**Background**
A maker of fitted closets wants a pull-out drawer tray for jewellery. Customers open it many times a week, standing, and often with one hand. It goes between two upright side panels, and the closet maker supplies the mounting screws. About 20,000 will be made a year.

**Goals**
- Hold four bought inserts, each 296 mm deep, 153 mm wide and 32 mm high, side by side and no higher than the rim.
- Travel at least 296 mm, the depth of an insert, with a stop at each end.
- Close itself gently over at least the last 30 mm. Opening takes no more than 35 N.
- Show no runners in front of the closet when seen from above.
- Have a matt black body and a soft surface under the jewellery.
- Let the user lift the tray out without tools.

**Constraints**
- The panels stand 762 mm apart. The closet is 356 mm deep from their front edges.
- The panels have 32 mm system holes, the first 37 mm behind the front edge. They take 6.3 mm Euro screws with 8 mm countersunk heads.
- Overall height: 90 mm at most.
- Load: 400 N spread over the floor with the tray fully out, without lasting bending.
- The tray stays on its runners under a 200 N pull at the front when fully out.
- Mass without inserts: 6 kg at most, so that one person can fit it.
- Life: 40,000 openings, indoors, in household dust, at 10 to 35 °C.
- Works cost: 45 euros at most, complete with runners.

## Design

**A full-depth pull from a shallow closet**

The hard case is the tray fully out with 400 N on its floor. Each side then carries 200 N well in front of the closet, and the runner has to hold its own back end down.

Runners beside the tray would leave room for the inserts, but they show as soon as the tray comes out. I put them under the floor, between side walls that reach below it.

Two rails a side would be cheapest. In this closet they can be 354 mm long at most, so at 296 mm of travel they overlap by 58 mm. That leaves about 41 mm between the first roller above the track and the last one below it. The load sits 141 mm ahead of that first roller, so the uplift is 200 × 141 / 41 = 690 N. With three rails I get 314 mm of travel and still have 111 mm of overlap at the fixed rail. The rollers there are 86.8 mm apart and the lever is 158.6 mm, which gives 200 × 158.6 / 86.8 = 365 N of uplift and 565 N on the front roller. As neighbouring rollers share the load the lever changes, and I estimate 430 N and 630 N. I take three rails.

**Three rails in 32 mm of height**

The tray's floor lies 32 mm above the slide's underside, so the rails wrap round each other. The cabinet rail has an upright wall on the panel, a base, a short inner wall and a running flange. The middle rail wraps round that flange. The drawer rail is an inverted channel over the middle rail, and its lips hook under balls.

All three are galvanised S355 strip, 1.9, 1.52 and 1.21 mm thick from the cabinet inward. At 40,000 rails of each kind a year, dies for piercing and bending pay. They ask for one thickness per rail, inside radii of one thickness, and stops lanced from the strip itself.

The lower cage holds eight 6 mm rollers above the flange and six below. Two 3 mm side rollers and two 11.5 mm guide rollers take the inner wall between them with 0.16 mm of play. The upper cage holds four rollers and twelve 4 mm balls. Both cages are moulded in acetal, and each fits left and right slides, which saves two moulds.

A rack and pinion would make the two stages move together. It adds parts to each slide, and the cost aim rules it out. Instead each stage has 166 mm of travel for the 157 mm it needs. A cage moves half as far as its rail, so it can creep 4.5 mm before it costs travel. The price is that the stages may run one after the other. Even then the middle rail stays 5 mm clear of the tray's front wall.

The opening stop on the cabinet rail is a louvre in its inner wall, which meets the lower cage's skirt over about 13 mm². A 200 N pull puts 100 N on each, or 8 MPa. Rubber buffers on the upper cage soften the blow.

**Closing softly, but opening with one hand**

On each side a latch on a small carriage grips a dog on the drawer rail. Two springs draw the carriage home over 40 mm, and a bought oil damper slows it. Each spring is 56 mm long when free, 117 mm when shut and 157 mm when parked. At 0.06 N/mm, all four pull 4 × 0.06 × 101 = 24 N parked and 15 N shut.

As the tray opens, the latch turns 18° and its keel hooks round the end of the housing's outer prong. That holds the springs stretched, and the dog runs free. The keel laps the prong by 5.5 mm when parked. On the way back the dog's toe strikes a horn 12.5 mm from the pivot and frees the latch. If the closer has fired with the tray out, one push home bends a sprung leaf aside and the dog drops in behind it.

The housing is moulded in PA6-GF30 and the carriage in acetal, because unlike plastics slide better on each other. Five pegs on the housing are staked into the cabinet rail.

**A tray that is stiff but light**

The walls are maple, 14 mm thick and 60 mm high, mitred and joined by two hidden 5 mm beech dowels at each corner. Solid wood takes the routed groove, the 3 mm rounds and a sprayed black lacquer without edging.

The floor is hidden, so it can be MDF, which is cheaper than maple and stays flat. It spans about 300 mm from front wall to back wall. At 12 mm it sags 5 × 400 × 300³ / (384 × 3,000 × 104,000) = 0.45 mm under full load. A 6 mm board would sag eight times as much, and an 18 mm board would add 1 kg and break the mass limit. Black velvet covers it from wall to wall.

The outside is 750 × 328 mm and the inside 722 × 300 mm, with 34 mm of depth above the velvet.

The tray rests on the drawer rails. Two steel hooks enter blind holes in the back wall and hold the back down. The holes are 10.5 mm deep and open into the floor's groove, since at 10 mm they would leave a skin at most. At the front, two moulded clips snap into windows in the rails, and pressing their levers frees the tray.

**Putting it together**

Rollers, balls and buffers go into the greased cages, and a hook and a dog are spot-welded to each drawer rail. Latch, carriage and damper go into the housing, which is staked to the cabinet rail before the springs are hooked on. The lower cage, middle rail, upper cage and drawer rail then slide on from the front. The opening stops are struck last, since the cages could not pass them. The walls are glued round the floor, lacquered and lined, and the clips are screwed on. On site the slides are screwed to the panels, and the tray is laid on and pushed back until it clicks.

**Check against the brief**

- Panels 762 mm apart: met. The tray is 750 mm wide, with a 6 mm gap on each side.
- Depth: met, 348 of 356 mm from the panels' front edge to the rear of the drawer rails.
- Height: met, 79 mm of at most 90.
- System holes: met. The rail has holes at 37, 69, 133, 165, 229 and 261 mm.
- Inserts: met. Four take 612 of 722 mm, and their tops lie 2 mm below the rim.
- Travel: met, 314 mm for the 296 asked.
- Stops: missed. There are stops at both ends, but a fully loaded tray flung open may bend the opening ones.
- Self-closing: 40 mm of travel against 30, met. How gently it closes is to be tested.
- Opening pull: to be tested. The springs give 24 N, and I estimate 29 N with friction.
- Runners out of view: met in front of the closet. The cabinet rails' front ends do show in the 6 mm gaps beside the tray.
- Black body, soft surface: met, by the lacquer and the velvet. Matt is still open, as the lacquer's gloss has yet to be specified.
- Lifts out without tools: met, by the levers on the two clips.
- 400 N without lasting bending: missed, narrowly. I estimate that the louvre's corners yield and leave the tray's front 0.07 mm lower for good. The cabinet rail must get thicker strip before release. That costs money and some of the 0.7 kg that the mass limit leaves, but a louvre further back would shorten the side guidance. How thick is still to be worked out, since each 0.1 mm more also takes 0.1 mm from the 1.3 mm of lower cage that runs between the flange's edge and the middle rail. The front also sags an estimated 7.5 mm under this load.
- 200 N pull: to be tested. I estimate that the upper cage passes acetal's limit for lasting loads from about 165 N, though a pull is brief. Whether the cage stays within acetal's short-term limit, and whether the clips hold 100 N each, has to be worked out before release. Whichever falls short needs a thicker section.
- Mass: met, about 5.3 kg of at most 6 (maple 1.15, floor 2.0, rails 1.8, the rest 0.3).
- 40,000 openings, in household dust and at 10 to 35 °C: to be tested. The first roller presses hard on unhardened strip, and the track will bed in. How deep is still to be worked out, and if it is too deep the cabinet and middle rails need harder strip.
- Cost: not costed. Parts and labour must be priced against the 45 euros before release. The MDF floor, the shared cages, the lanced stops and the missing rack serve it.

Two more weak spots remain. If the grease dries out, I estimate that the push needed to trip the latches rises from 15 N to 35 N. The catch therefore needs a grease that lasts the tray's life, or a shape that trips more easily dry; the choice is still open. A fully loaded tray flung open faster than about 0.35 m/s may bend a stop. It could then run off its rails and drop on the user's feet. Before release, the opening stops, the buffers and the two clips must be made to hold a tray with 400 N in it when it is flung open by hand, since only the clips keep it from shooting forward off the stopped rails. Tray and load come to about 45 kg, so at 1 m/s they would bring 45 × 1² / 2 = 22 J, eight times as much as at 0.35 m/s. How to brake that, and over what distance, is still to be worked out. The model has none of these changes yet: its cabinet rail is still 1.9 mm thick, and its opening stops, buffers and clips have not been strengthened for this.

design.py (build123d, millimetres) builds the pieces and their assembly, and ends with product, the parts list, where each made piece names the folder of its shop programs. Its other words: bodies: what moves as one, the first standing still; joins: how the copies of a body hold; joints: a tree, each at 0 in the pose drawn; stops: copies that meet at the end of a range; springs: their two ends; order: each copy with the way it comes from, and how far; show: about six seconds of the product at work; stands: false if it is held, hung or bolted down; mounted: what a wall, door or bench holds; limbs: a latch, tab or flap that bends as part of its piece; carries: the load of its use; yearly: how many are made in a year; spec: the ratings, loads, sizes and flows of such a product. Part 1 of 2:

FILE: design.py
"""Pull-out jewellery tray on two three-rail, soft-close undermount slides, drawn fully out."""

from math import cos, radians, sin, sqrt, tan

from build123d import *


# A slide's pieces are drawn for the left side: x inward from the cabinet's panel, y toward
# the back, z up from the cabinet rail's underside. The right side is their mirror image.
OPENING = 762
STROKE = 314
RUN = 83  # from stop to stop, of each cage and of the rail on it; the stroke takes 78.5, the rest is for cage creep
GAP = 0.2  # running clearance of mouldings
DRAFT = 1

# Tray
TRAY_W, TRAY_D, TRAY_H, TRAY_Z = 750, 328, 60, 19
TRAY_BACK = TRAY_D - STROKE
WALL_T, EDGE_R = 14, 3
RECESS, FLOOR_T, LINER_T = 13, 12, 1
GROOVE_DEEP, GROOVE_H, FLOOR_PLAY = 4, FLOOR_T + 0.3, 0.3  # MDF is sanded to within 0.2
FLOOR_W, FLOOR_D = (size - 2 * (WALL_T - GROOVE_DEEP + FLOOR_PLAY) for size in (TRAY_W, TRAY_D))
LINER_W, LINER_D = (size - 2 * (WALL_T + GAP) for size in (TRAY_W, TRAY_D))
FLOOR_Z, FLOOR_Y = TRAY_Z + RECESS, TRAY_BACK - TRAY_D / 2
SIDE_X = (OPENING - TRAY_W) / 2 + WALL_T  # the side wall's inner face
NOTCH_W, NOTCH_H, NOTCH_R, NOTCH_X = 38, 14, 3.5, SIDE_X - 1
HOOK_HOLE_D, HOOK_DEEP, HOOK_X, HOOK_Z = 6, 10.5, SIDE_X + 7, FLOOR_Z + 11
DOWEL_D, DOWEL_L, DOWEL_DEEP, DOWEL_IN, DOWEL_ZS = 5, 20, 10.2, 10.5, (39, 52)

# Rolling elements
ROLLER_D, LOWER_ROLLER_L, UPPER_ROLLER_L, BALL_D = 6, 8, 12, 4
SIDE_ROLLER_D, SIDE_ROLLER_L, SIDE_ROLLER_Z = 3, 5, 10.9  # upright, against one face of the cabinet rail's inner wall
GUIDE_D, GUIDE_H, GUIDE_PIN_D = 11.5, 2.8, 3  # upright, under the running flange, against its other face
PLAY, SIDE_PLAY = 0.1, 0.16  # up and down in each stage; from side to side in the lower one
PITCH = 8

# Rail sections; each inside radius is one thickness
CAB_T, MID_T = 1.9, 1.52
DRAWER_T = 1.21
AXIS_X = 37
MID_TOP = FLOOR_Z - DRAWER_T - ROLLER_D
FLANGE_TOP = MID_TOP - MID_T - ROLLER_D
MID_LIP_TOP = FLANGE_TOP - CAB_T - ROLLER_D - PLAY
MID_INSIDE = GUIDE_D + CAB_T + SIDE_ROLLER_D + SIDE_PLAY
SIDE_ROLLER_X = AXIS_X + (MID_INSIDE - SIDE_ROLLER_D - SIDE_PLAY / 2) / 2
GUIDE_X = AXIS_X - (MID_INSIDE - GUIDE_D - SIDE_PLAY / 2) / 2

# Cabinet rail
CAB_L, CAB_H, CAB_W = 296, 49.5, SIDE_ROLLER_X - (SIDE_ROLLER_D + SIDE_PLAY / 2) / 2
FLANGE_X = CAB_W - 2 * CAB_T - LOWER_ROLLER_L
TRACK_L, TRACK_CUT_X = 287, 29  # inner wall and running flange end short of the upright wall
BAND_X, BAND_ANGLE, BAND_Z, FLARE_L = 1.4, 20, 14.5, 4  # the pierced band stands off the panel
SETBACK = 2  # from the cabinet's front edge
HOLES = (10, 19, 28, 37, 60, 69, 133, 151, 165, 183, 229, 247, 261, 279)  # 37 + 32 n meet the 32 mm system
HOLE_ROWS, HOLE_D, SINK_D = (26, 38), 6.4, 8.2  # for the system's 6.3 Euro screw with its countersunk head of 8
COLLAR_D = HOLE_D + CAB_T  # a collar behind the hole bears on the panel, so that the screw clamps solid metal
# Collars can't be formed 9 apart: these holes are plain, beside a collar, and a head in them clears the tray by 1.5
PLAIN_HOLES = (10, 28, 60)
COLLARS, PLAIN = ([(y - SETBACK, z) for y in HOLES for z in HOLE_ROWS if (y in PLAIN_HOLES) == plain] for plain in (False, True))
GUSSET_Y, GUSSET_W, GUSSET_RISE, GUSSET_R = 19, 22, 13, 6

# Middle rail
MID_REAR, FOOT_Z, FOOT_OUT = 111, 4.5, 3
MID_W = 24
MID_L, MID_LIP_X = 240, 39.3  # its closing stop keeps it 5 clear of the tray's front wall
MID_Y = MID_REAR - MID_L
PILOT_D, PILOT_X, PILOT_Y = 3, 38, MID_L - 17
SHOULDER = MID_W / 2 - 2 * MID_T + 1.5 * MID_T * tan(radians(67.5))  # where top and ball track would meet
BALL_X = MID_INSIDE / 2 + MID_T + (BALL_D + PLAY) / 2
BALL_Z = MID_TOP - MID_T / 2 - (SHOULDER - BALL_X) - (MID_T + BALL_D + PLAY) / sqrt(2)

# Drawer rail with hook and dog
DRAWER_L, DRAWER_REAR, DRAWER_LIP = 331, TRAY_BACK + 18, 4.7
DRAWER_Y = DRAWER_REAR - DRAWER_L
DRAWER_HALF = BALL_X + BALL_D / 2 + PLAY / 2 + DRAWER_T
WINDOW_Y, WINDOW_L, WINDOW_Z, WINDOW_H = 28, 10, 22.7, 6
HOOK_T, HOOK_W, HOOK_FOOT, HOOK_SHOULDER = 1.52, 12, 17, 5.5
TONGUE_W, TONGUE_L, TONGUE_POINT = 5, 9, 1.5
DOG_L, DOG_TOP, DOG_H, DOG_R, FINGER_W, FINGER_Z, TOE_X = 26, 29, 13, 1, 8, 5, 26
DOG_X = AXIS_X - DRAWER_HALF - DRAWER_T

# Cages
CAGE_T, END_BAR, RELIEF, NIP = 3, 3.5, 1.5, 0.3  # a pocket's mouth is so much narrower than what snaps into it
LOWER_L, LOWER_Y, SKIRT_L, SKIRT_T, SKIRT_Z = 104, 2, 90, 2.4, 4
TOP_ROLLERS = [end * (LOWER_L / 2 - END_BAR - (ROLLER_D + GAP) / 2 - i * PITCH) for end in (-1, 1) for i in range(4)]
UNDER_ROLLERS = [end * (max(TOP_ROLLERS) - (i + 0.5) * PITCH) for end in (-1, 1) for i in range(3)]
SIDE_ROLLERS, GUIDES = (-36, 36), (-14, 14)
LOWER_ROLLER_X, TOP_Z, UNDER_Z = FLANGE_X + LOWER_ROLLER_L / 2, FLANGE_TOP + ROLLER_D / 2, MID_LIP_TOP + (ROLLER_D + PLAY) / 2
SPINE_X, TRACK_X = (AXIS_X - MID_INSIDE / 2 + GAP, FLANGE_X - GAP), (FLANGE_X - GAP / 2, FLANGE_X + LOWER_ROLLER_L + GAP / 2)
GUIDE_Z, TOOTH_W, TOOTH_HEAD = UNDER_Z - GUIDE_H / 2, PITCH - ROLLER_D + NIP + GAP, 1.2
BUFFER_W, BUFFER_L, DOVETAIL_W, DOVETAIL_L, DOVETAIL_ANGLE = 22, 4, 9, 3.5, 70
BUFFER_TAIL_W = DOVETAIL_W + 0.5  # the rubber is squeezed into the cage's dovetail, which holds it at the cage's height
UPPER_Y, UPPER_REAR, BAYS = MID_Y + 5, MID_REAR - 4 - RUN, 2  # over the buffers
UPPER_L, UPPER_W, UPPER_Z = UPPER_REAR - UPPER_Y - 2 * BUFFER_L, 2 * (DRAWER_HALF - DRAWER_T - GAP), MID_TOP + ROLLER_D / 2
STATIONS, BALLS = ([end * (UPPER_L / 2 - 10 - i * PITCH) for end in (-1, 1) for i in range(count)] for count in (2, 3))
FINGERS = sorted({y + way * PITCH / 2 for y in BALLS for way in (-1, 1)})
FINGER_L, FOOT_X, FOOT_H = PITCH - BALL_D + NIP + GAP, BALL_X - 1.3, 2.4

# End stops, which the cages meet; the narrow tabs only stop the rails on closing
TAB_W, TAB_L, WIDE_TAB, FLANGE_TAB_L, FLANGE_TAB_ANGLE = 4, 6.5, 8, 5.5, 45
LOWER_TAB_X, UPPER_TAB_X = 40.5, 31.5
FRONT_TAB_X, DRAWER_TAB_X, DRAWER_TAB_W = 33.5, 43.5, 10
HOOD_RISE, HOOD_SLOPE = 2.5, 45  # the cabinet rail's opening stop, on the full height of its inner wall
HOOD_Y = LOWER_Y + (LOWER_L - SKIRT_L) / 2

# Soft-close housing: a fork with the slideway between its prongs
CLOSE_RUN = 40
PLATE_T, RIB, THIN_WALL = 2.5, 1.6, 1.3
PLATE_TOP = CAB_T + PLATE_T
HOUSING_X, HOUSING_END, PRONG_X = (4.5, 27), 295, 35
SLIDEWAY_X, REBATE_W, REBATE_H = (15, 26.5), 1.4, 1.3
PEGS = ((9.5, 105), (31.5, 116), (9.5, 150), (12, 212), (12, 274))
PEG_D, PEG_TAIL, HEAD_D, PEG_HOLES = 4, 0.9, 6.4, (4.2, 5, 5, 5, 5)  # the first hole locates, the rest allow for shrinkage
DAMPER_X, DAMPER_D, DAMPER_L, THRUST_WALL = 20, 8, 108, 3
DAMPER_Z = PLATE_TOP + DAMPER_D / 2
ROD_D, ROD_L, ROD_HEAD_D, ROD_HEAD_L, BORE_L = 2, 66, 4, 2, 65
CLAW_L, CLAW_T, CLAW_TOP, CLAW_IN, THROAT = 6, 1.4, DAMPER_Z + 2.6, 12, DAMPER_D - 0.6
SPRING_XS, SPRING_Z, SPRING_D, SPRING_WIRE, SPRING_FREE = (7, 11.7), 11, 4.5, 0.45, 56  # four pull 24 N parked, 15 N shut
ANCHOR_X, ANCHOR_W, ANCHOR_L = sum(SPRING_XS) / 2, 8.8, 6
EYE_W, EYE_L, EYE_PITCH = 1.8, 2.2, 3.4

# Latch, drawn about its pivot as it grips the dog
PIVOT_X, PIVOT_Y, PARK_ANGLE, NOSE_Y = 13.5, 106, 18, -33
PIVOT_D, HUB_R, HUB_T, LATCH_H, BEAM_X = 3, 4, 2.4, 6.4, (0.8, 3.6)
SOLE_Z, RIDE_Z = CAB_T + GAP / 2, PLATE_TOP + GAP  # undersides: in the slideway, and over the housing
HORN_Y, HORN_X, HORN_BEVEL = (2, 5), TOE_X - PIVOT_X, 1.2  # the dog's toe strikes its tip, for a long lever
LEAF_ROOT, LEAF_Y, LEAF_T, LEAF_SLOT, LEAF_HEAD, RESET_ANGLE = -29.5, -7.5, 1.8, 1.1, 2.8, 5.5
LEAF_X = DOG_X - PIVOT_X + 1.8  # the leaf's tip reaches so far into the dog's path
CATCH_R = 18  # the keel laps the catch by 3.5 when the dog lets go, and by 5.5 parked
PAST_CENTRE = 0.9  # the catch curves about a point beside the pivot, so the springs keep it hooked
OVERRUN = PAST_CENTRE * sin(radians(PARK_ANGLE))  # of the carriage, while the keel passes the catch

# Carriage, drawn about the latch's pivot
CARRIAGE_Y, DECK_W, DECK_T, WING_FLANGE_Y = (HORN_Y[1] + GAP / 2, 26), 5.6, 2.4, (9, 17)
DECK_Z = RIDE_Z + HUB_T + GAP
SLIDEWAY_END = PIVOT_Y + CARRIAGE_Y[1] + CLOSE_RUN
DAMPER_Y = SLIDEWAY_END + THRUST_WALL + GAP
CLAW_YS = (DAMPER_Y + CLAW_IN, DAMPER_Y + DAMPER_L - CLAW_L)
BARB_Z = DAMPER_Z + sqrt((DAMPER_D + GAP) ** 2 - THROAT ** 2) / 2
SPRING_Y = PIVOT_Y + CARRIAGE_Y[1]
SPRING_L = HOUSING_END - ANCHOR_L - SPRING_Y
ROD_SEAT = CARRIAGE_Y[1] - RIB - GAP  # the face that the rod's head pulls on
ROD_Y = PIVOT_Y + ROD_SEAT - ROD_HEAD_L
DOG_Y = PIVOT_Y + LEAF_Y + GAP + FINGER_W / 2 + CLOSE_RUN - STROKE

# Locking clip, drawn from the drawer rail's inner front corner on the floor's underside
CLIP_X, CLIP_W, CLIP_T, CLIP_R, FENCE_X, FENCE_Y = AXIS_X + DRAWER_HALF, 30, 3, 4, 19, 8
ARM_T, ARM_RELIEF, ROOT_L, LEAD_IN = 3, 1, 18, 2
ARM_X, ARM_ROOT, KNEE_Y = (GAP + ARM_T) / 2, WINDOW_Y + 44, WINDOW_Y - 2
LEVER_L, LEVER_ANGLE, RELEASE_ANGLE = 16, 45, 5
BARB, BARB_H, BARB_LAND, BARB_PLAY = 2.2, WINDOW_H - 1, 2, 0.8
CLIP_SCREWS, SCREW_D, SCREW_L, SCREW_HOLE_D = ((12, ARM_ROOT + 8), (24.5, 20)), 3, 12, 3.4
SCREW_PILOT_D, SCREW_PILOT_DEEP = 2.1, 9.5
PILOTS = [(side * (OPENING / 2 - CLIP_X - x), DRAWER_Y + y - FLOOR_Y) for side in (-1, 1) for x, y in CLIP_SCREWS]

# Centre lines of the rails' sections (x, z)
JOGGLE = BAND_X / tan(radians(BAND_ANGLE))
CAB_SECTION = [
    (CAB_T / 2 + BAND_X - FLARE_L * sin(radians(BAND_ANGLE)), CAB_H),
    (CAB_T / 2 + BAND_X, CAB_H - FLARE_L * cos(radians(BAND_ANGLE))),
    (CAB_T / 2 + BAND_X, BAND_Z + JOGGLE), (CAB_T / 2, BAND_Z), (CAB_T / 2, CAB_T / 2),
    (CAB_W - CAB_T / 2, CAB_T / 2), (CAB_W - CAB_T / 2, FLANGE_TOP - CAB_T / 2), (FLANGE_X, FLANGE_TOP - CAB_T / 2)]
LEG = (MID_INSIDE + MID_T) / 2
NECK_Z = MID_TOP - MID_T / 2 - (SHOULDER - LEG)
MID_SECTION = [
    (MID_LIP_X, MID_LIP_TOP - MID_T / 2), (AXIS_X - LEG, MID_LIP_TOP - MID_T / 2), (AXIS_X - LEG, NECK_Z),
    (AXIS_X - SHOULDER, MID_TOP - MID_T / 2), (AXIS_X + SHOULDER, MID_TOP - MID_T / 2),
    (AXIS_X + LEG, NECK_Z), (AXIS_X + LEG, FOOT_Z + FOOT_OUT), (AXIS_X + LEG + FOOT_OUT, FOOT_Z)]
LIP_Z = BALL_Z - (BALL_D + PLAY + DRAWER_T) / 2
DRAWER_SIDE = [(DRAWER_HALF - DRAWER_LIP, LIP_Z), (DRAWER_HALF - DRAWER_T / 2, LIP_Z),
               (DRAWER_HALF - DRAWER_T / 2, FLOOR_Z - DRAWER_T / 2)]
DRAWER_SECTION = [(AXIS_X - x, z) for x, z in DRAWER_SIDE] + [(AXIS_X + x, z) for x, z in DRAWER_SIDE[::-1]]
HOOK_SECTION = [(HOOK_FOOT, HOOK_T / 2), (HOOK_T / 2, HOOK_T / 2), (HOOK_T / 2, HOOK_Z - FLOOR_Z), (-TONGUE_L, HOOK_Z - FLOOR_Z)]
DOG_SECTION = [(DOG_X + DRAWER_T / 2, DOG_TOP), (DOG_X + DRAWER_T / 2, FINGER_Z + DRAWER_T / 2), (TOE_X, FINGER_Z + DRAWER_T / 2)]

FROM_BASE = (Align.CENTER, Align.CENTER, Align.MIN)
UP, DOWN, AHEAD, BACKWARD = (0, 0, 1), (0, 0, -1), (0, -1, 0), (0, 1, 0)


# Shared features

def span(xs, ys, mode=Mode.ADD):
    """A rectangle between two x and two y, in the open sketch."""
    with Locations((sum(xs) / 2, sum(ys) / 2)):
        Rectangle(xs[1] - xs[0], ys[1] - ys[0], mode=mode)


def about(middle, size):
    return middle - size / 2, middle + size / 2


def strip(centre_line, t):
    """The section of a strip that is bent along a centre line."""
    with BuildSketch() as section:
        with BuildLine():
            FilletPolyline(*centre_line, radius=1.5 * t)
        trace(line_width=t)
    return section.sketch


def lance(root, along, rising, t, width=TAB_W, length=TAB_L, angle=90):
    """Cuts a tab free and turns it up. The root lies on the face that it rises from."""
    plane = Plane(root, x_dir=along, z_dir=Vector(along).cross(Vector(rising)))
    turn = radians(angle)
    corner = 1.5 * t * tan(turn / 2)
    leg = corner + length - 1.5 * t * turn
    with BuildSketch(plane) as window:
        span((0, length), (-t, 0))
    extrude(window.sketch, amount=width / 2, both=True, mode=Mode.SUBTRACT)
    tab = strip([(-t, -t / 2), (corner, -t / 2), (corner + leg * cos(turn), leg * sin(turn) - t / 2)], t)
    extrude(plane * tab, amount=width / 2, both=True)


# Tray

def wall(length):
    """A mitred wall along x: outer face at y = 0, lower edge at z = 0."""
    with BuildPart() as part:
        Box(length, WALL_T, TRAY_H, align=(Align.CENTER, Align.MIN, Align.MIN))
        fillet(part.edges(), EDGE_R)
        with BuildSketch():
            Trapezoid(length, WALL_T, 45, align=(Align.CENTER, Align.MIN))
        extrude(amount=TRAY_H, mode=Mode.INTERSECT)
        with BuildSketch(Plane.YZ):
            span((WALL_T - GROOVE_DEEP, WALL_T), (RECESS, RECESS + GROOVE_H))
        extrude(amount=length / 2, both=True, mode=Mode.SUBTRACT)
        with Locations(*dowel_seats(length)):
            Cylinder(DOWEL_D / 2, 2 * DOWEL_DEEP, mode=Mode.SUBTRACT)
    return part.part


def dowel_seats(length):
    """On each mitre, with z pointing into the wall."""
    return [Plane((end * (length / 2 - DOWEL_IN), DOWEL_IN, z), z_dir=(-end, -1, 0)).location
            for end in (-1, 1) for z in DOWEL_ZS]


def make_front_wall():
    return wall(TRAY_W)


def make_side_wall():
    return wall(TRAY_D)


def make_back_wall():
    with BuildPart() as part:
        add(wall(TRAY_W))
        with BuildSketch(Plane.XZ):
            with GridLocations(OPENING - 2 * NOTCH_X - NOTCH_W, 0, 2, 1):
                RectangleRounded(NOTCH_W, 2 * NOTCH_H, NOTCH_R)
        extrude(amount=-WALL_T, mode=Mode.SUBTRACT)
        with Locations(Plane.XZ), Locations((0, HOOK_Z - TRAY_Z)), GridLocations(OPENING - 2 * HOOK_X, 0, 2, 1):
            Hole(HOOK_HOLE_D / 2, HOOK_DEEP)
    return part.part


def make_floor():
    with BuildPart() as part:
        Box(FLOOR_W, FLOOR_D, FLOOR_T, align=FROM_BASE)
        with Locations(*PILOTS):
            Cylinder(SCREW_PILOT_D / 2, SCREW_PILOT_DEEP, align=FROM_BASE, mode=Mode.SUBTRACT)
    return part.part


def make_liner():
    """Velvet, laid from wall to wall once the lacquer is dry."""
    with BuildPart() as part:
        Box(LINER_W, LINER_D, LINER_T, align=FROM_BASE)
    return part.part


# Rails, each from its front end at y = 0

def gusset():
    """A vee pressed into the main bend, under the rollers that carry the drawn-out tray."""
    across_corner = Plane((0, GUSSET_Y, 0), x_dir=(0, 1, 0), z_dir=(1, 0, -1))
    with BuildSketch() as vee:
        Polygon((-GUSSET_W / 2, -CAB_T), (GUSSET_W / 2, -CAB_T), (0, GUSSET_RISE), align=None)
        fillet(vee.vertices().sort_by(Axis.Y)[-1], GUSSET_R)
    with BuildPart() as ridge:
        Box(CAB_W, CAB_L, BAND_Z, align=Align.MIN)
        fillet(ridge.edges().filter_by(Axis.Y), 2 * CAB_T)
        extrude(across_corner * vee.sketch, amount=BAND_Z, both=True, mode=Mode.INTERSECT)
    add(ridge.part)
    extrude(across_corner * offset(vee.sketch, -CAB_T, mode=Mode.PRIVATE), amount=BAND_Z, both=True, mode=Mode.SUBTRACT)


def hood():
    """A louvre in the inner wall: its cut edge stands across the path of the lower cage's skirt."""
    flat = (2 * CAB_T, FLANGE_TOP - 2 * CAB_T)
    for x, mode in ((CAB_W, Mode.ADD), (CAB_W - CAB_T, Mode.SUBTRACT)):
        with BuildPart(mode=Mode.PRIVATE) as form:
            with BuildSketch(Plane.YZ.offset(x)):
                span(about(HOOD_Y, 2 * (HOOD_Y - LOWER_Y)), flat)
            extrude(amount=HOOD_RISE, taper=HOOD_SLOPE)
            split(bisect_by=Plane.XZ.offset(-HOOD_Y))
        add(form.part, mode=mode)


def make_cabinet_rail(struck=True):
    with BuildPart() as part:
        extrude(Plane.XZ * strip(CAB_SECTION, CAB_T), amount=CAB_L, dir=(0, 1, 0))
        with Locations(Plane.YZ), Locations(*COLLARS):
            Cylinder(COLLAR_D / 2, BAND_X, align=FROM_BASE)
        with Locations(Plane.YZ.offset(BAND_X + CAB_T)):
            with Locations(*COLLARS):
                CounterSinkHole(HOLE_D / 2, SINK_D / 2, depth=2 * CAB_T, counter_sink_angle=90)
            with Locations(*PLAIN):
                Hole(HOLE_D / 2, 2 * CAB_T)
        for peg, hole in zip(PEGS, PEG_HOLES):
            with Locations(Pos(*peg) * Rot(180, 0, 0)):
                CounterSinkHole(hole / 2, HEAD_D / 2, depth=2 * CAB_T, counter_sink_angle=90)
        with BuildSketch():
            span((TRACK_CUT_X, CAB_W), (TRACK_L, CAB_L))
        extrude(amount=FLANGE_TOP, mode=Mode.SUBTRACT)
        if struck:
            gusset()
            hood()
            lance((FLANGE_X + FLANGE_TAB_L, LOWER_Y + LOWER_L + RUN + TAB_W / 2, FLANGE_TOP), (-1, 0, 0), UP, CAB_T,
                  length=FLANGE_TAB_L, angle=FLANGE_TAB_ANGLE)
    return part.part


def make_middle_rail(lanced=True):
    lower, underside = LOWER_Y - MID_Y, MID_TOP - MID_T
    front = UPPER_Y - MID_Y + MID_T  # roots of the tabs at the rail's ends
    rear, closing = lower + LOWER_L - MID_T, UPPER_REAR + RUN - MID_Y - MID_T
    with BuildPart() as part:
        extrude(Plane.XZ * strip(MID_SECTION, MID_T), amount=MID_L, dir=(0, 1, 0))
        with Locations((PILOT_X, PILOT_Y, MID_TOP)):
            Hole(PILOT_D / 2, MID_T)
        if lanced:
            lance((LOWER_TAB_X, lower - RUN + MID_T, underside), AHEAD, DOWN, MID_T)
            lance((LOWER_TAB_X, rear, underside), BACKWARD, DOWN, MID_T, WIDE_TAB, MID_L - rear)
            lance((FRONT_TAB_X, front, MID_TOP), AHEAD, UP, MID_T, WIDE_TAB, front)
            lance((UPPER_TAB_X, closing, MID_TOP), BACKWARD, UP, MID_T, length=MID_L - closing)
    return part.part

def make_drawer_rail(lanced=True):
    underside = FLOOR_Z - DRAWER_T
    with BuildPart() as part:
        extrude(Plane.XZ * strip(DRAWER_SECTION, DRAWER_T), amount=DRAWER_L, dir=(0, 1, 0))
        with BuildSketch(Plane.YZ.offset(CLIP_X)):
            with Locations((WINDOW_Y + WINDOW_L / 2, WINDOW_Z)):
                RectangleRounded(WINDOW_L, WINDOW_H, DRAWER_T / 2)
        extrude(amount=-DRAWER_T, mode=Mode.SUBTRACT)
        if lanced:
            lance((DRAWER_TAB_X, UPPER_Y - RUN - DRAWER_Y + DRAWER_T, underside), AHEAD, DOWN, DRAWER_T, DRAWER_TAB_W)
            lance((DRAWER_TAB_X, UPPER_REAR - DRAWER_Y - DRAWER_T, underside), BACKWARD, DOWN, DRAWER_T, DRAWER_TAB_W)
    return part.part


def make_hook():
    """Spot-welded on the drawer rail, behind the tray's back face at y = 0."""
    with BuildPart() as part:
        extrude(Plane.YZ * strip(HOOK_SECTION, HOOK_T), amount=HOOK_W / 2, both=True)
        with BuildSketch(Plane.XZ.offset(-HOOK_T)):
            span(about(0, HOOK_W), (HOOK_SHOULDER, HOOK_Z))
            Rectangle(TONGUE_W, 2 * HOOK_Z, mode=Mode.SUBTRACT)
        extrude(amount=TONGUE_L + HOOK_T, mode=Mode.SUBTRACT)
        chamfer(part.edges().filter_by(Axis.Z).group_by(Axis.Y)[0], TONGUE_POINT)
    return part.part


def make_dog():
    """Spot-welded on the drawer rail's side. Its finger draws the latch's leaf; the turned-in toe pushes the horn."""
    with BuildPart() as part:
        with BuildSketch(Plane.YZ.offset(DOG_X)):
            span(about(0, DOG_L), (DOG_TOP - DOG_H, DOG_TOP))
        extrude(amount=DRAWER_T)
        extrude(Plane.XZ * strip(DOG_SECTION, DRAWER_T), amount=FINGER_W / 2, both=True)
        fillet(part.edges().filter_by(Axis.X).filter_by_position(Axis.Z, DOG_TOP - DOG_H - GAP, DOG_TOP + GAP), DOG_R)
    return part.part


# Cages, each about its middle at y = 0

def pocket(d):
    """The section of a snap pocket: it wraps round its roller, and is open along the sketch's y."""
    Circle((d + GAP) / 2)
    Rectangle(d - NIP, d + GAP)


def roller_pockets(x, length, ys, z):
    with BuildSketch(Plane.YZ.offset(x)) as pockets:
        with Locations(*[(y, z) for y in ys]):
            pocket(ROLLER_D)
    extrude(pockets.sketch, amount=length / 2 - GAP, both=True, mode=Mode.SUBTRACT)
    with Locations(*[(x, y, z) for y in ys]), GridLocations(length + GAP - RELIEF, 0, 2, 1):  # the lips end short of the corners
        Box(RELIEF, ROLLER_D + 2 * GAP, ROLLER_D, mode=Mode.SUBTRACT)


def teeth():
    """They stand out from the lower cage's spine, and their heads keep the rollers between them in place."""
    for y in [*TOP_ROLLERS, 0]:
        span((SPINE_X[1] - GAP, TRACK_X[1]), about(y, TOOTH_W))
    for y in TOP_ROLLERS:
        span((TRACK_X[1], TRACK_X[1] + TOOTH_HEAD), about(y, PITCH / 2))


def guide_bar():
    with Locations((GUIDE_X, 0)):
        SlotCenterToCenter(2 * GUIDES[1], GUIDE_PIN_D + 2 * TOOTH_HEAD, rotation=90)


def lower_windows():
    """Cored from above: the room over the teeth, over the guide rollers' bar and over the outer half of each side roller."""
    with BuildPart() as windows:
        with BuildSketch(Plane.XY.offset(UNDER_Z + CAGE_T / 2)):
            teeth()
        with BuildSketch(Plane.XY.offset(GUIDE_Z)):
            guide_bar()
            span(TRACK_X, about(0, TOOTH_W - 2 * GAP), Mode.SUBTRACT)
        with BuildSketch(Plane.XY.offset(SIDE_ROLLER_Z)):
            for y in SIDE_ROLLERS:
                span((SIDE_ROLLER_X, SIDE_ROLLER_X + SKIRT_T), about(y, SIDE_ROLLER_D + 2 * GAP))
        extrude(amount=2 * ROLLER_D, taper=-DRAFT / 2)
    return windows.part


def make_lower_cage():
    """Hugs the running flange: rollers in the plate above it, between the teeth below it, and in the skirt beside it."""
    middle, skirt = Plane.XY.offset(TOP_Z), about(SIDE_ROLLER_X, SKIRT_T)
    with BuildPart() as part:
        with BuildSketch(middle):
            span((SPINE_X[0], skirt[1]), about(0, LOWER_L))
        extrude(amount=CAGE_T / 2, both=True, taper=DRAFT / 2)
        with BuildSketch(middle):
            span(SPINE_X, about(0, LOWER_L))
            for y in GUIDES:
                span(SPINE_X, about(y, GUIDE_D + GAP), Mode.SUBTRACT)
            teeth()
        extrude(amount=UNDER_Z - CAGE_T / 2 - TOP_Z, taper=DRAFT / 2)
        with BuildSketch(middle):  # the skirt's end meets the opening stop
            span(skirt, about(0, SKIRT_L))
        extrude(amount=SKIRT_Z - TOP_Z, taper=DRAFT / 2)
        add(lower_windows(), mode=Mode.SUBTRACT)
        with BuildSketch(Plane.XY.offset(GUIDE_Z)):
            guide_bar()
        extrude(amount=-TOOTH_HEAD)
        with Locations(*[(GUIDE_X, y, GUIDE_Z) for y in GUIDES]):
            Cylinder(GUIDE_PIN_D / 2, GUIDE_H, align=FROM_BASE)
        roller_pockets(LOWER_ROLLER_X, LOWER_ROLLER_L, TOP_ROLLERS, TOP_Z)
        roller_pockets(LOWER_ROLLER_X, LOWER_ROLLER_L, UNDER_ROLLERS, UNDER_Z)
        with BuildSketch(Plane.XY.offset(SIDE_ROLLER_Z)):
            with Locations(*[Location((SIDE_ROLLER_X, y), 90) for y in SIDE_ROLLERS]):
                pocket(SIDE_ROLLER_D)
        extrude(amount=SIDE_ROLLER_L / 2 + GAP / 2, both=True, mode=Mode.SUBTRACT)
        with BuildSketch(Plane.XY.offset(SIDE_ROLLER_Z)):  # each pocket's inner half is cored from below
            for y in SIDE_ROLLERS:
                span((SIDE_ROLLER_X - SKIRT_T, SIDE_ROLLER_X), about(y, SIDE_ROLLER_D + 2 * GAP))
        extrude(amount=-SIDE_ROLLER_Z, taper=-DRAFT / 2, mode=Mode.SUBTRACT)
    return part.part


def make_guide_roller():
    with BuildPart() as part:
        Cylinder(GUIDE_D / 2, GUIDE_H, align=FROM_BASE)
        Hole((GUIDE_PIN_D + GAP) / 2)
    return part.part


def dovetail(width, mode=Mode.ADD):
    """It widens from y = 0 toward -y."""
    Trapezoid(width, DOVETAIL_L, DOVETAIL_ANGLE, align=(Align.CENTER, Align.MAX), mode=mode)


def make_buffer():
    """On each end of the upper cage, in the path of every blow on the stops."""
    with BuildPart() as part:
        with BuildSketch():
            Rectangle(BUFFER_W, BUFFER_L, align=(Align.CENTER, Align.MIN))
            dovetail(BUFFER_TAIL_W)
        extrude(amount=CAGE_T)
    return part.part


def upper_windows():
    """Cored from above: the room over each finger's foot, in which the middle rail's shoulder runs."""
    with BuildPart() as windows:
        with BuildSketch(Plane.XY.offset(BALL_Z + FOOT_H / 2)):
            for y in FINGERS:
                span((FOOT_X - GAP, MID_W / 2 + GAP), about(y, FINGER_L))
            mirror(about=Plane.YZ)
        extrude(amount=2 * ROLLER_D, taper=-DRAFT / 2)
    return windows.part


def make_upper_cage():
    """Rollers in the plate on the middle rail, balls between the fingers that reach under its shoulders."""
    middle, bay = Plane.XY.offset(UPPER_Z), min(map(abs, BALLS)) * 2 / BAYS - CAGE_T
    with BuildPart() as part:
        with BuildSketch(middle):
            Rectangle(UPPER_W, UPPER_L)
            with GridLocations(0, bay, 1, BAYS):
                RectangleRounded(UPPER_W - 4 * CAGE_T, bay - 2 * CAGE_T, CAGE_T, mode=Mode.SUBTRACT)
            with Locations((0, UPPER_L / 2), Location((0, -UPPER_L / 2), 180)):
                dovetail(DOVETAIL_W, Mode.SUBTRACT)
        extrude(amount=CAGE_T / 2, both=True, taper=DRAFT / 2)
        with BuildSketch(middle):
            for y in FINGERS:
                span((FOOT_X, UPPER_W / 2), about(y, FINGER_L))
            mirror(about=Plane.YZ)
        extrude(amount=BALL_Z - FOOT_H / 2 - UPPER_Z, taper=DRAFT / 2)
        add(upper_windows(), mode=Mode.SUBTRACT)
        with Locations(*[(x, y, BALL_Z) for x in (-BALL_X, BALL_X) for y in BALLS]):
            Sphere((BALL_D + GAP) / 2, mode=Mode.SUBTRACT)
        roller_pockets(0, UPPER_ROLLER_L, STATIONS, UPPER_Z)
    return part.part


# Soft close

def anchor_hollow(face_y, way):
    """The room under a spring anchor's roof, open toward the springs."""
    with BuildPart() as hollow:
        with BuildSketch(Plane.XY.offset(CAB_T)):
            span(about(ANCHOR_X, ANCHOR_W - 2 * THIN_WALL), sorted((face_y - way * GAP, face_y + way * (ANCHOR_L - THIN_WALL))))
        extrude(amount=SPRING_Z - RIB / 2 - CAB_T, taper=DRAFT)
    return hollow.part


def spring_anchor(face_y, way, base):
    """A tower that reaches from face_y along way, with an eye in its roof for the hook of each spring."""
    with BuildSketch(Plane.XY.offset(base)) as plan:
        span(about(ANCHOR_X, ANCHOR_W), sorted((face_y, face_y + way * ANCHOR_L)))
    extrude(plan.sketch, amount=SPRING_Z + RIB / 2 - base, taper=DRAFT)
    add(anchor_hollow(face_y, way), mode=Mode.SUBTRACT)
    with Locations((ANCHOR_X, face_y + way * ANCHOR_L / 2, SPRING_Z)), GridLocations(EYE_PITCH, 0, 2, 1):
        Box(EYE_W, EYE_L, RIB, mode=Mode.SUBTRACT)


def parked(x, y):
    """Where a point of the parked latch lies in the housing."""
    return Vector(PIVOT_X, PIVOT_Y) + Vector(x, y).rotate(Axis.Z, -PARK_ANGLE)


def make_housing(staked=True):
    """In the cabinet rail's coordinates. The carriage's flanges run under the slideway's lips."""
    seat = DAMPER_D / 2 + GAP / 2
    with BuildPart() as part:
        with BuildSketch(Plane.XY.offset(CAB_T)):
            with Locations(parked(PAST_CENTRE, 0)):  # the outer prong's round end is the catch
                Circle(CATCH_R)
            span((HOUSING_X[0], SLIDEWAY_X[0]), (0, HOUSING_END), Mode.INTERSECT)
            span(HOUSING_X, (PIVOT_Y, HOUSING_END))
            span((HOUSING_X[1], PRONG_X), (PIVOT_Y, DAMPER_Y + CLAW_L))
            span(SLIDEWAY_X, (0, SLIDEWAY_END), Mode.SUBTRACT)
            span((SLIDEWAY_X[1], PRONG_X), (0, PIVOT_Y + HORN_Y[1] - GAP), Mode.SUBTRACT)
        extrude(amount=PLATE_T)
        with BuildSketch(Plane.XY.offset(CAB_T)):
            span((SLIDEWAY_X[0] - REBATE_W, SLIDEWAY_X[1] + REBATE_W), (0, SLIDEWAY_END))
        extrude(amount=REBATE_H, mode=Mode.SUBTRACT)
        with BuildSketch(Plane.XY.offset(PLATE_TOP)):  # the damper's end walls and claws
            span(about(DAMPER_X, DAMPER_D), (SLIDEWAY_END, DAMPER_Y - GAP))
            span(about(DAMPER_X, DAMPER_D), (DAMPER_Y + DAMPER_L + GAP, DAMPER_Y + DAMPER_L + GAP + THRUST_WALL))
            for y in CLAW_YS:
                span(about(DAMPER_X, 2 * (seat + CLAW_T)), about(y, CLAW_L))
        extrude(amount=CLAW_TOP - PLATE_TOP, taper=DRAFT)
        for y in CLAW_YS:
            with BuildSketch(Plane.XZ.offset(-y)):
                with Locations((DAMPER_X, DAMPER_Z)):
                    Circle(seat)
                    Rectangle(THROAT, DAMPER_D, align=(Align.CENTER, Align.MIN))
                    Trapezoid(2 * (seat + GAP), DAMPER_Z, 90 - DRAFT, align=(Align.CENTER, Align.MAX))
            extrude(amount=CLAW_L / 2, both=True, mode=Mode.SUBTRACT)
        with BuildSketch(Plane.XZ.offset(-DAMPER_Y)):  # the rod passes over a saddle
            span(about(DAMPER_X, DAMPER_D), (DAMPER_Z - ROD_D / 2 - GAP, CLAW_TOP))
        extrude(amount=THRUST_WALL + GAP, mode=Mode.SUBTRACT)
        spring_anchor(SPRING_Y + SPRING_L, 1, PLATE_TOP)
        tail = 0 if staked else PEG_TAIL  # melted flush into the rail's countersinks
        with Locations(*[(x, y, -tail) for x, y in PEGS]):
            Cylinder(PEG_D / 2, CAB_T + tail, align=FROM_BASE)
            if staked:
                Cone(HEAD_D / 2, PEG_D / 2, (HEAD_D - PEG_D) / 2, align=FROM_BASE)
    return part.part


def make_carriage():
    """About the latch's pivot at y = 0. Its foot runs in the slideway, its wing over the outer prong."""
    sides, (front, rear) = (SLIDEWAY_X[0] + GAP, SLIDEWAY_X[1] - GAP), CARRIAGE_Y
    edge, head = ANCHOR_X - ANCHOR_W / 2, ROD_SEAT - ROD_HEAD_L - GAP
    with BuildPart() as part:
        with BuildSketch(Plane.XY.offset(SOLE_Z)):
            span(sides, CARRIAGE_Y)
        extrude(amount=RIDE_Z - SOLE_Z)
        with BuildSketch(Plane.XY.offset(SOLE_Z)):
            span((sides[0] - REBATE_W, sides[0]), WING_FLANGE_Y)
            span((sides[1], sides[1] + REBATE_W), CARRIAGE_Y)
        extrude(amount=REBATE_H - 1.5 * GAP)
        with BuildSketch(Plane.XY.offset(RIDE_Z)):  # the wing, with a window over the flange
            span((edge, sides[0] + RIB), CARRIAGE_Y)
            span((sides[0] - REBATE_W - GAP, sides[0] + RIB), about(sum(WING_FLANGE_Y) / 2, PITCH + 2 * GAP), Mode.SUBTRACT)
        extrude(amount=RIB, taper=DRAFT)
        with BuildSketch(Plane.XY.offset(RIDE_Z)):  # its rim; the front wall stops the latch both ways
            span((edge, sides[1]), (front, front + DECK_T))
            span((edge, edge + RIB), (front, rear - ANCHOR_L + THIN_WALL))
        extrude(amount=DECK_Z + DECK_T - RIDE_Z, taper=DRAFT)
        with BuildSketch(Plane.XY.offset(DECK_Z)):  # the deck carries the latch's pin and keeps it down
            span(about(PIVOT_X, DECK_W), (0, front + DECK_T / 2))
            with Locations((PIVOT_X, 0)):
                Circle(DECK_W / 2)
        extrude(amount=DECK_T)
        with Locations((PIVOT_X, 0, RIDE_Z)):
            Cylinder(PIVOT_D / 2, DECK_Z - RIDE_Z, align=FROM_BASE)
        with BuildSketch(Plane.XY.offset(RIDE_Z)):  # T-slot for the damper's rod
            span(about(DAMPER_X, ROD_HEAD_D + 2 * (RIB + GAP)), (head - THRUST_WALL, rear))
        extrude(amount=DAMPER_Z + ROD_HEAD_D / 2 - RIDE_Z, taper=DRAFT)
        with BuildSketch(Plane.XY.offset(RIDE_Z)):
            span(about(DAMPER_X, ROD_HEAD_D + GAP), (head, ROD_SEAT))
            span(about(DAMPER_X, ROD_D + GAP), (head, rear))
        extrude(amount=DAMPER_Z, taper=-DRAFT, mode=Mode.SUBTRACT)
        spring_anchor(rear, -1, RIDE_Z)
    return part.part


def make_latch():
    """The dog sits between a stiff horn and a sprung leaf. The leaf's flank is a ramp: a returning dog turns a half-parked
    latch aside with it, and bends it aside to get back into a latch that has run home empty."""
    (outer, inner), (face, back) = BEAM_X, HORN_Y
    root = inner + LEAF_SLOT
    horn = [(inner, face), (HORN_X, face), (HORN_X - HORN_BEVEL, back), (inner, back)]
    heel = [Vector(x, back).rotate(Axis.Z, PARK_ANGLE) for x in (0, -DECK_W)]  # meets the carriage when parked
    with BuildPart() as part:
        with BuildSketch(Plane.XY.offset(RIDE_Z)) as hairpin:
            Polygon((inner, -HUB_R), (outer, -HUB_R), (outer, NOSE_Y), (root, NOSE_Y), (root + LEAF_T, LEAF_ROOT),
                    (LEAF_X, LEAF_Y), (LEAF_X - LEAF_HEAD, LEAF_Y), (LEAF_X - LEAF_T - 2 * GAP, LEAF_Y - HUB_R),
                    (root, LEAF_ROOT), (inner, LEAF_ROOT), align=None)
            fillet(hairpin.vertices().filter_by(lambda v: v.Y == LEAF_ROOT and v.X <= root), LEAF_SLOT / 2 - GAP / 2)
        extrude(amount=LATCH_H)
        draft(part.faces().filter_by(Plane.XY, reverse=True), Plane.XY.offset(RIDE_Z), DRAFT / 2)
        with BuildSketch(Plane.XY.offset(RIDE_Z)):
            Polygon(*horn, align=None)
        extrude(amount=LATCH_H, taper=DRAFT / 2)
        with BuildSketch(Plane.XY.offset(RIDE_Z)):  # the hub lies under the carriage's deck
            Polygon((sum(BEAM_X) / 2, -3 * HUB_R), (inner + RIB, back - GAP), (0, back), *heel, (-HUB_R, -HUB_R), align=None)
            Circle((PIVOT_D + GAP) / 2, mode=Mode.SUBTRACT)
        extrude(amount=HUB_T)
        with BuildSketch(Plane.XY.offset(RIDE_Z)):  # a keel runs along the outer prong, and hooks round its end
            span((SLIDEWAY_X[0] + GAP - PIVOT_X, inner), (LEAF_ROOT, 0))
            with Locations((PAST_CENTRE, 0)):
                Circle(CATCH_R, mode=Mode.SUBTRACT)
            Polygon(*horn, align=None)
        extrude(amount=SOLE_Z - RIDE_Z)
    return part.part


def make_clip():
    """A pawl that points forward, so that a pull on the tray presses its barb into the drawer rail's window."""
    catch, rear, barb_z = WINDOW_Y + BARB_PLAY, ARM_ROOT + ROOT_L, WINDOW_Z - FLOOR_Z - BARB_H / 2
    tip = (ARM_X + LEVER_L * sin(radians(LEVER_ANGLE)), KNEE_Y - LEVER_L * cos(radians(LEVER_ANGLE)))
    with BuildPart() as part:
        with BuildSketch() as pad:
            span((ARM_X, CLIP_W), (ARM_ROOT, rear - ARM_T / 2))
            span((FENCE_X, CLIP_W), (FENCE_Y, ARM_ROOT))  # the fence stops the release lever
            fillet(pad.vertices().filter_by(lambda v: v.X == FENCE_X and v.Y == ARM_ROOT), CLIP_R)
        extrude(amount=-CLIP_T)
        with BuildSketch(Plane.XY.offset(-ARM_RELIEF)):
            add(strip([tip, (ARM_X, KNEE_Y), (ARM_X, rear - 3 * LEAD_IN), (ARM_X + LEAD_IN, rear)], ARM_T))
        extrude(amount=ARM_RELIEF - RECESS, taper=DRAFT / 2)
        with BuildSketch(Plane.XY.offset(barb_z)):  # square to the front, a lead-in to the back
            Polygon((ARM_X, catch), (ARM_X, WINDOW_Y + WINDOW_L), (-BARB, catch + BARB_LAND), (-BARB, catch), align=None)
        extrude(amount=BARB_H)
        with Locations(*[Pos(x, y, -CLIP_T) * Rot(180, 0, 0) for x, y in CLIP_SCREWS]):
            CounterSinkHole(SCREW_HOLE_D / 2, SCREW_D, counter_sink_angle=90)
    return part.part


def right_hand(piece):
    return mirror(piece, Plane.YZ)


def make_spring():
    with BuildPart() as part:
        with BuildSketch():
            Circle(SPRING_D / 2)
            Circle(SPRING_D / 2 - SPRING_WIRE, mode=Mode.SUBTRACT)
        extrude(amount=SPRING_L)
    return part.part


# Bought pieces

def make_damper_tube():
    with BuildPart() as part:
        Cylinder(DAMPER_D / 2, DAMPER_L, align=FROM_BASE)
        Cylinder((ROD_D + GAP / 2) / 2, BORE_L, align=FROM_BASE, mode=Mode.SUBTRACT)
    return part.part


def make_damper_rod():
    with BuildPart() as part:
        Cylinder(ROD_D / 2, ROD_L, align=FROM_BASE)
        Cylinder(ROD_HEAD_D / 2, ROD_HEAD_L, align=FROM_BASE)
    return part.part

def make_screw():
    with BuildPart() as part:
        with BuildSketch(Plane.XZ):
            Polygon((0, 0), (0, -SCREW_L), (SCREW_D / 2, -0.7 * SCREW_L), (SCREW_D / 2, -SCREW_D / 2), (SCREW_D, 0), align=None)
        revolve(axis=Axis.Z)
    return part.part


def left(x=0, y=0, z=0):
    return Pos(x - OPENING / 2, y, z)


def right(x=0, y=0, z=0):
    return Pos(OPENING / 2 - x, y, z)


def both(points):
    return [side(*point) for side in (left, right) for point in points]


if __name__ == "__main__":
    cabinet_rail, middle_rail, drawer_rail = make_cabinet_rail(), make_middle_rail(), make_drawer_rail()
    housing, carriage, latch, clip = make_housing(), make_carriage(), make_latch(), make_clip()
    side_wall, lower_cage, upper_cage = make_side_wall(), make_lower_cage(), make_upper_cage()
    hook, dog, spring, tube, rod, screw = make_hook(), make_dog(), make_spring(), make_damper_tube(), make_damper_rod(), make_screw()
    lower_roller, upper_roller = Cylinder(ROLLER_D / 2, LOWER_ROLLER_L), Cylinder(ROLLER_D / 2, UPPER_ROLLER_L)
    side_roller, guide_roller, buffer = Cylinder(SIDE_ROLLER_D / 2, SIDE_ROLLER_L), make_guide_roller(), make_buffer()
    ball, dowel = Sphere(BALL_D / 2), Cylinder(DOWEL_D / 2, DOWEL_L)
    front, back = Pos(0, TRAY_BACK - TRAY_D, TRAY_Z), Location((0, TRAY_BACK, TRAY_Z), 180)
    lower_y, upper_y = LOWER_Y + LOWER_L / 2, (UPPER_Y + UPPER_REAR) / 2
    along_x, along_y = Rot(0, 90, 0), Rot(-90, 0, 0)
    lower_rollers = [(LOWER_ROLLER_X, lower_y + y, TOP_Z) for y in TOP_ROLLERS]
    lower_rollers += [(LOWER_ROLLER_X, lower_y + y, UNDER_Z) for y in UNDER_ROLLERS]
    side_rollers = [(SIDE_ROLLER_X, lower_y + y, SIDE_ROLLER_Z) for y in SIDE_ROLLERS]
    guide_rollers = [(GUIDE_X, lower_y + y, GUIDE_Z) for y in GUIDES]
    upper_rollers = [(AXIS_X, upper_y + y, UPPER_Z) for y in STATIONS]
    balls = [(AXIS_X + x, upper_y + y, BALL_Z) for x in (-BALL_X, BALL_X) for y in BALLS]
    upper_cages = both([(AXIS_X, upper_y, 0)])
    cage_ends = [Rot(0, 0, turn) * Pos(0, UPPER_L / 2, UPPER_Z - CAGE_T / 2) for turn in (180, 0)]

    assembly = Compound(children=[
        left() * cabinet_rail,  # Left cabinet rail-1
        right() * right_hand(cabinet_rail),  # Right cabinet rail-1
        left() * housing,  # Left housing-1
        right() * right_hand(housing),  # Right housing-1
        left(y=PIVOT_Y) * carriage,  # Left carriage-1
        right(y=PIVOT_Y) * right_hand(carriage),  # Right carriage-1
        left(PIVOT_X, PIVOT_Y) * Rot(0, 0, -PARK_ANGLE) * latch,  # Left latch-1
        right(PIVOT_X, PIVOT_Y) * Rot(0, 0, PARK_ANGLE) * right_hand(latch),  # Right latch-1
        *[place * along_y * tube for place in both([(DAMPER_X, DAMPER_Y, DAMPER_Z)])],  # Damper tube
        *[place * along_y * rod for place in both([(DAMPER_X, ROD_Y, DAMPER_Z)])],  # Damper rod
        *[place * along_y * spring for place in both([(x, SPRING_Y, SPRING_Z) for x in SPRING_XS])],  # Spring
        left(y=lower_y) * lower_cage,  # Lower cage-1
        right(y=lower_y) * Rot(0, 0, 180) * lower_cage,  # Lower cage-2
        *[place * along_x * lower_roller for place in both(lower_rollers)],  # Lower roller
        *[place * side_roller for place in both(side_rollers)],  # Side roller
        *[place * guide_roller for place in both(guide_rollers)],  # Guide roller
        left(y=MID_Y) * middle_rail,  # Left middle rail-1
        right(y=MID_Y) * right_hand(middle_rail),  # Right middle rail-1
        *[place * upper_cage for place in upper_cages],  # Upper cage
        *[place * end * buffer for place in upper_cages for end in cage_ends],  # Buffer
        *[place * along_x * upper_roller for place in both(upper_rollers)],  # Upper roller
        *[place * ball for place in both(balls)],  # Ball
        left(y=DRAWER_Y) * drawer_rail,  # Left drawer rail-1
        right(y=DRAWER_Y) * right_hand(drawer_rail),  # Right drawer rail-1
        *[place * hook for place in both([(HOOK_X, TRAY_BACK, FLOOR_Z)])],  # Hook
        left(y=DOG_Y) * dog,  # Dog-1
        right(y=DOG_Y) * Rot(0, 0, 180) * dog,  # Dog-2
        front * make_front_wall(),  # Front wall-1
        back * make_back_wall(),  # Back wall-1
        Location((-TRAY_W / 2, FLOOR_Y, TRAY_Z), -90) * side_wall,  # Side wall-1
        Location((TRAY_W / 2, FLOOR_Y, TRAY_Z), 90) * side_wall,  # Side wall-2
        *[place * seat * dowel for place in (front, back) for seat in dowel_seats(TRAY_W)],  # Dowel
        Pos(0, FLOOR_Y, FLOOR_Z) * make_floor(),  # Floor-1
        Pos(0, FLOOR_Y, FLOOR_Z + FLOOR_T) * make_liner(),  # Liner-1
        left(CLIP_X, DRAWER_Y, FLOOR_Z) * clip,  # Left clip-1
        right(CLIP_X, DRAWER_Y, FLOOR_Z) * right_hand(clip),  # Right clip-1
        *[Pos(x, FLOOR_Y + y, FLOOR_Z - CLIP_T) * Rot(180, 0, 0) * screw for x, y in PILOTS],  # Clip screw
    ])


# The product

def copies(name, count, side=None):
    """The names of a piece's copies, with count on each side: all, or those of side 1 (left) or 2 (right)."""
    numbers = range(2 * count) if side is None else range((side - 1) * count, side * count)
    return [f"{name}-{n + 1}" for n in numbers]


def pair(name):
    return [f"Left {name}-1", f"Right {name}-1"]


def made(name, material, finish, **more):
    return {name: {"folder": name.lower().replace(" ", "_"), "material": material, "finish": finish, **more}}


def handed(name, material, finish, **more):
    return made(f"Left {name}", material, finish, **more) | made(f"Right {name}", material, finish, **more)


def step(put, way, travel, **more):
    return {"put": put if isinstance(put, list) else [put], "from": way, "travel": travel, **more}


STEEL = "structural steel S355"
ACETAL, FILLED_NYLON, RUBBER, WOOD, BOARD = "acetal (POM)", "PA6-GF30", "rubber NBR", "maple", "MDF"
ZINC, GREY, LACQUER = "zinc steel", "#8c8f92 plastic", "#1c1c1e paint"
DAMPER = f"oil damper {DAMPER_D} x {DAMPER_L}, stroke 50"
N_TOP, N_UNDER, N_UPPER = len(TOP_ROLLERS), len(UNDER_ROLLERS), len(STATIONS)
WALLS = ["Front wall-1", "Side wall-2", "Back wall-1", "Side wall-1"]
CORNERS = [(WALLS[i - 1], WALLS[i]) for i in range(4)]
DOWELS = [[f"Dowel-{2 * corner + n}" for n in (1, 2)] for corner in range(4)]
STAGES = ("lower cage", "middle rail", "upper cage")
STRIKE = PIVOT_Y + LEAF_Y + GAP + FINGER_W - parked(HORN_X, HORN_Y[0]).Y  # the dog's travel while it turns the latch


def slide_unit(n, hand, sign):
    """One slide's share of the product: n is 1 or 2, and sign turns inward into +x."""
    def at(x, y, z):
        return [sign * (x - OPENING / 2), y, z]

    cabinet, middle, drawer, housing, carriage, latch, clip = (
        f"{hand} {name}-1" for name in ("cabinet rail", "middle rail", "drawer rail", "housing", "carriage", "latch", "clip"))
    lower, upper, tube, rod, hook, dog = (
        f"{name}-{n}" for name in ("Lower cage", "Upper cage", "Damper tube", "Damper rod", "Hook", "Dog"))
    lower_rollers, upper_rollers = copies("Lower roller", N_TOP + N_UNDER, n), copies("Upper roller", N_UPPER, n)
    side_rollers, guide_rollers, buffers, springs = (
        copies(name, 2, n) for name in ("Side roller", "Guide roller", "Buffer", "Spring"))
    balls = copies("Ball", 2 * len(BALLS), n)
    stages = [f"{hand} {name}" for name in STAGES]
    closer, catch, inward = f"{hand} carriage", f"{hand} latch", [sign, 0, 0]
    leaf_root = parked(BEAM_X[1] + LEAF_SLOT + LEAF_T / 2, LEAF_ROOT)
    leaf_xs, lever = sorted(sign * x for x in (BEAM_X[1] + LEAF_SLOT / 2, LEAF_X + GAP)), FENCE_X - CLIP_R - GAP
    # The tray rides on both slides, but its joint hangs on the left one; the right one runs with it, not after it
    after = {"after": {"tray": RUN}} if hand == "Right" else {}
    return {
        "bodies": dict(zip([*stages, closer, catch], (
            [lower, *lower_rollers, *side_rollers, *guide_rollers], [middle], [upper, *upper_rollers, *balls, *buffers],
            [carriage, rod], [latch]))),
        "joins": [[hook, drawer, "weld"], [dog, drawer, "weld"],  # spot welds
                  [housing, cabinet, "stake"], [tube, housing, "snap"], [clip, drawer, "snap"],
                  *[[roller, lower, "snap"] for roller in lower_rollers + side_rollers],  # each turns freely in its pocket
                  *[[roller, upper, "snap"] for roller in upper_rollers + balls],
                  *[[buffer, upper, "press"] for buffer in buffers]],
        "joints": [
            *[{"name": name, "type": "slide", "on": on, "moves": name, "at": at(AXIS_X, 0, FLANGE_TOP), "axis": BACKWARD,
               "range": [0, RUN], **after} for on, name in zip(["cabinet", *stages], stages)],
            # In the tray's last stretch the dog turns the latch and moves with the carriage; no joint ties them
            {"name": closer, "type": "slide", "on": "cabinet", "moves": closer, "at": at(DAMPER_X, PIVOT_Y, PLATE_TOP),
             "axis": BACKWARD, "range": [-OVERRUN, CLOSE_RUN], "after": {catch: PARK_ANGLE}, "holds_by": [latch, housing]},
            {"name": catch, "type": "hinge", "on": closer, "moves": catch, "at": at(PIVOT_X, PIVOT_Y, DECK_Z),
             "axis": [0, 0, sign], "range": [0, PARK_ANGLE], "after": {closer: -OVERRUN}}],
        "stops": [
            *[{"joint": name, "at": end, "between": meet} for name, meet in zip(stages, ([lower, cabinet], [middle, lower]))
              for end in (0, RUN)],
            *[{"joint": stages[2], "at": end, "between": [buffer, middle]} for end, buffer in zip((0, RUN), buffers)],
            {"joint": closer, "at": CLOSE_RUN, "between": [carriage, housing]},
            *[{"joint": catch, "at": end, "between": [latch, carriage]} for end in (0, PARK_ANGLE)]],
        "springs": [{"copy": spring, "from": [closer, at(x, SPRING_Y, SPRING_Z)],
                     "to": ["cabinet", at(x, SPRING_Y + SPRING_L, SPRING_Z)]} for spring, x in zip(springs, SPRING_XS)],
        "limbs": [{"name": f"{hand} release", "of": clip, "at": at(CLIP_X + ARM_X, DRAWER_Y + ARM_ROOT, FLOOR_Z),
                   "box": [[-lever, 0, -RECESS - GAP], [lever, ARM_ROOT - GAP, GAP]],
                   "axis": [0, 0, sign], "range": [0, RELEASE_ANGLE]},
                  {"name": f"{hand} reset", "of": latch, "at": at(leaf_root.X, leaf_root.Y, RIDE_Z + LATCH_H / 2),
                   "box": [[leaf_xs[0], LEAF_ROOT + LEAF_SLOT / 2, PLATE_TOP], [leaf_xs[1], LEAF_Y + GAP, RIDE_Z + LATCH_H + GAP]],
                   "axis": [0, 0, sign], "range": [0, RESET_ANGLE]}],
        "order": [  # cages, slideway and catch are greased
            {"group": f"{hand} lower cage", "steps": [
                {"put": [lower]}, {"put": guide_rollers, "path": [[0, 0, CAGE_T + GAP], [-sign * 15, 0, 0]]},
                step(lower_rollers[:N_TOP], UP, 10), step(lower_rollers[N_TOP:], DOWN, 10), step(side_rollers, inward, 10)]},
            {"group": f"{hand} upper cage", "steps": [
                {"put": [upper]}, step(upper_rollers, UP, 10), step(balls, DOWN, 10), step(buffers, UP, 10)]},
            {"group": f"{hand} drawer rail", "steps": [{"put": [drawer]}, step(hook, UP, 20), step(dog, [-sign, 0, 0], 10)]},
            {"group": f"{hand} carriage", "steps": [{"put": [carriage]}, step(latch, DOWN, 15)]},
            {"group": f"{hand} closer", "steps": [
                {"put": [housing]}, step(f"@{hand} carriage", AHEAD, 50), step([tube, rod], UP, 20)]},
            {"group": f"{hand} slide", "steps": [
                {"put": [cabinet]}, {"put": [f"@{hand} closer"], "path": [[0, 0, 4], [0, CAB_L, 0]]},
                *[step(spring, UP, 50) for spring in springs],
                step(f"@{hand} lower cage", AHEAD, 120), step(middle, AHEAD, 120),
                step(f"@{hand} upper cage", AHEAD, 200), step(f"@{hand} drawer rail", AHEAD, 200)]}]}
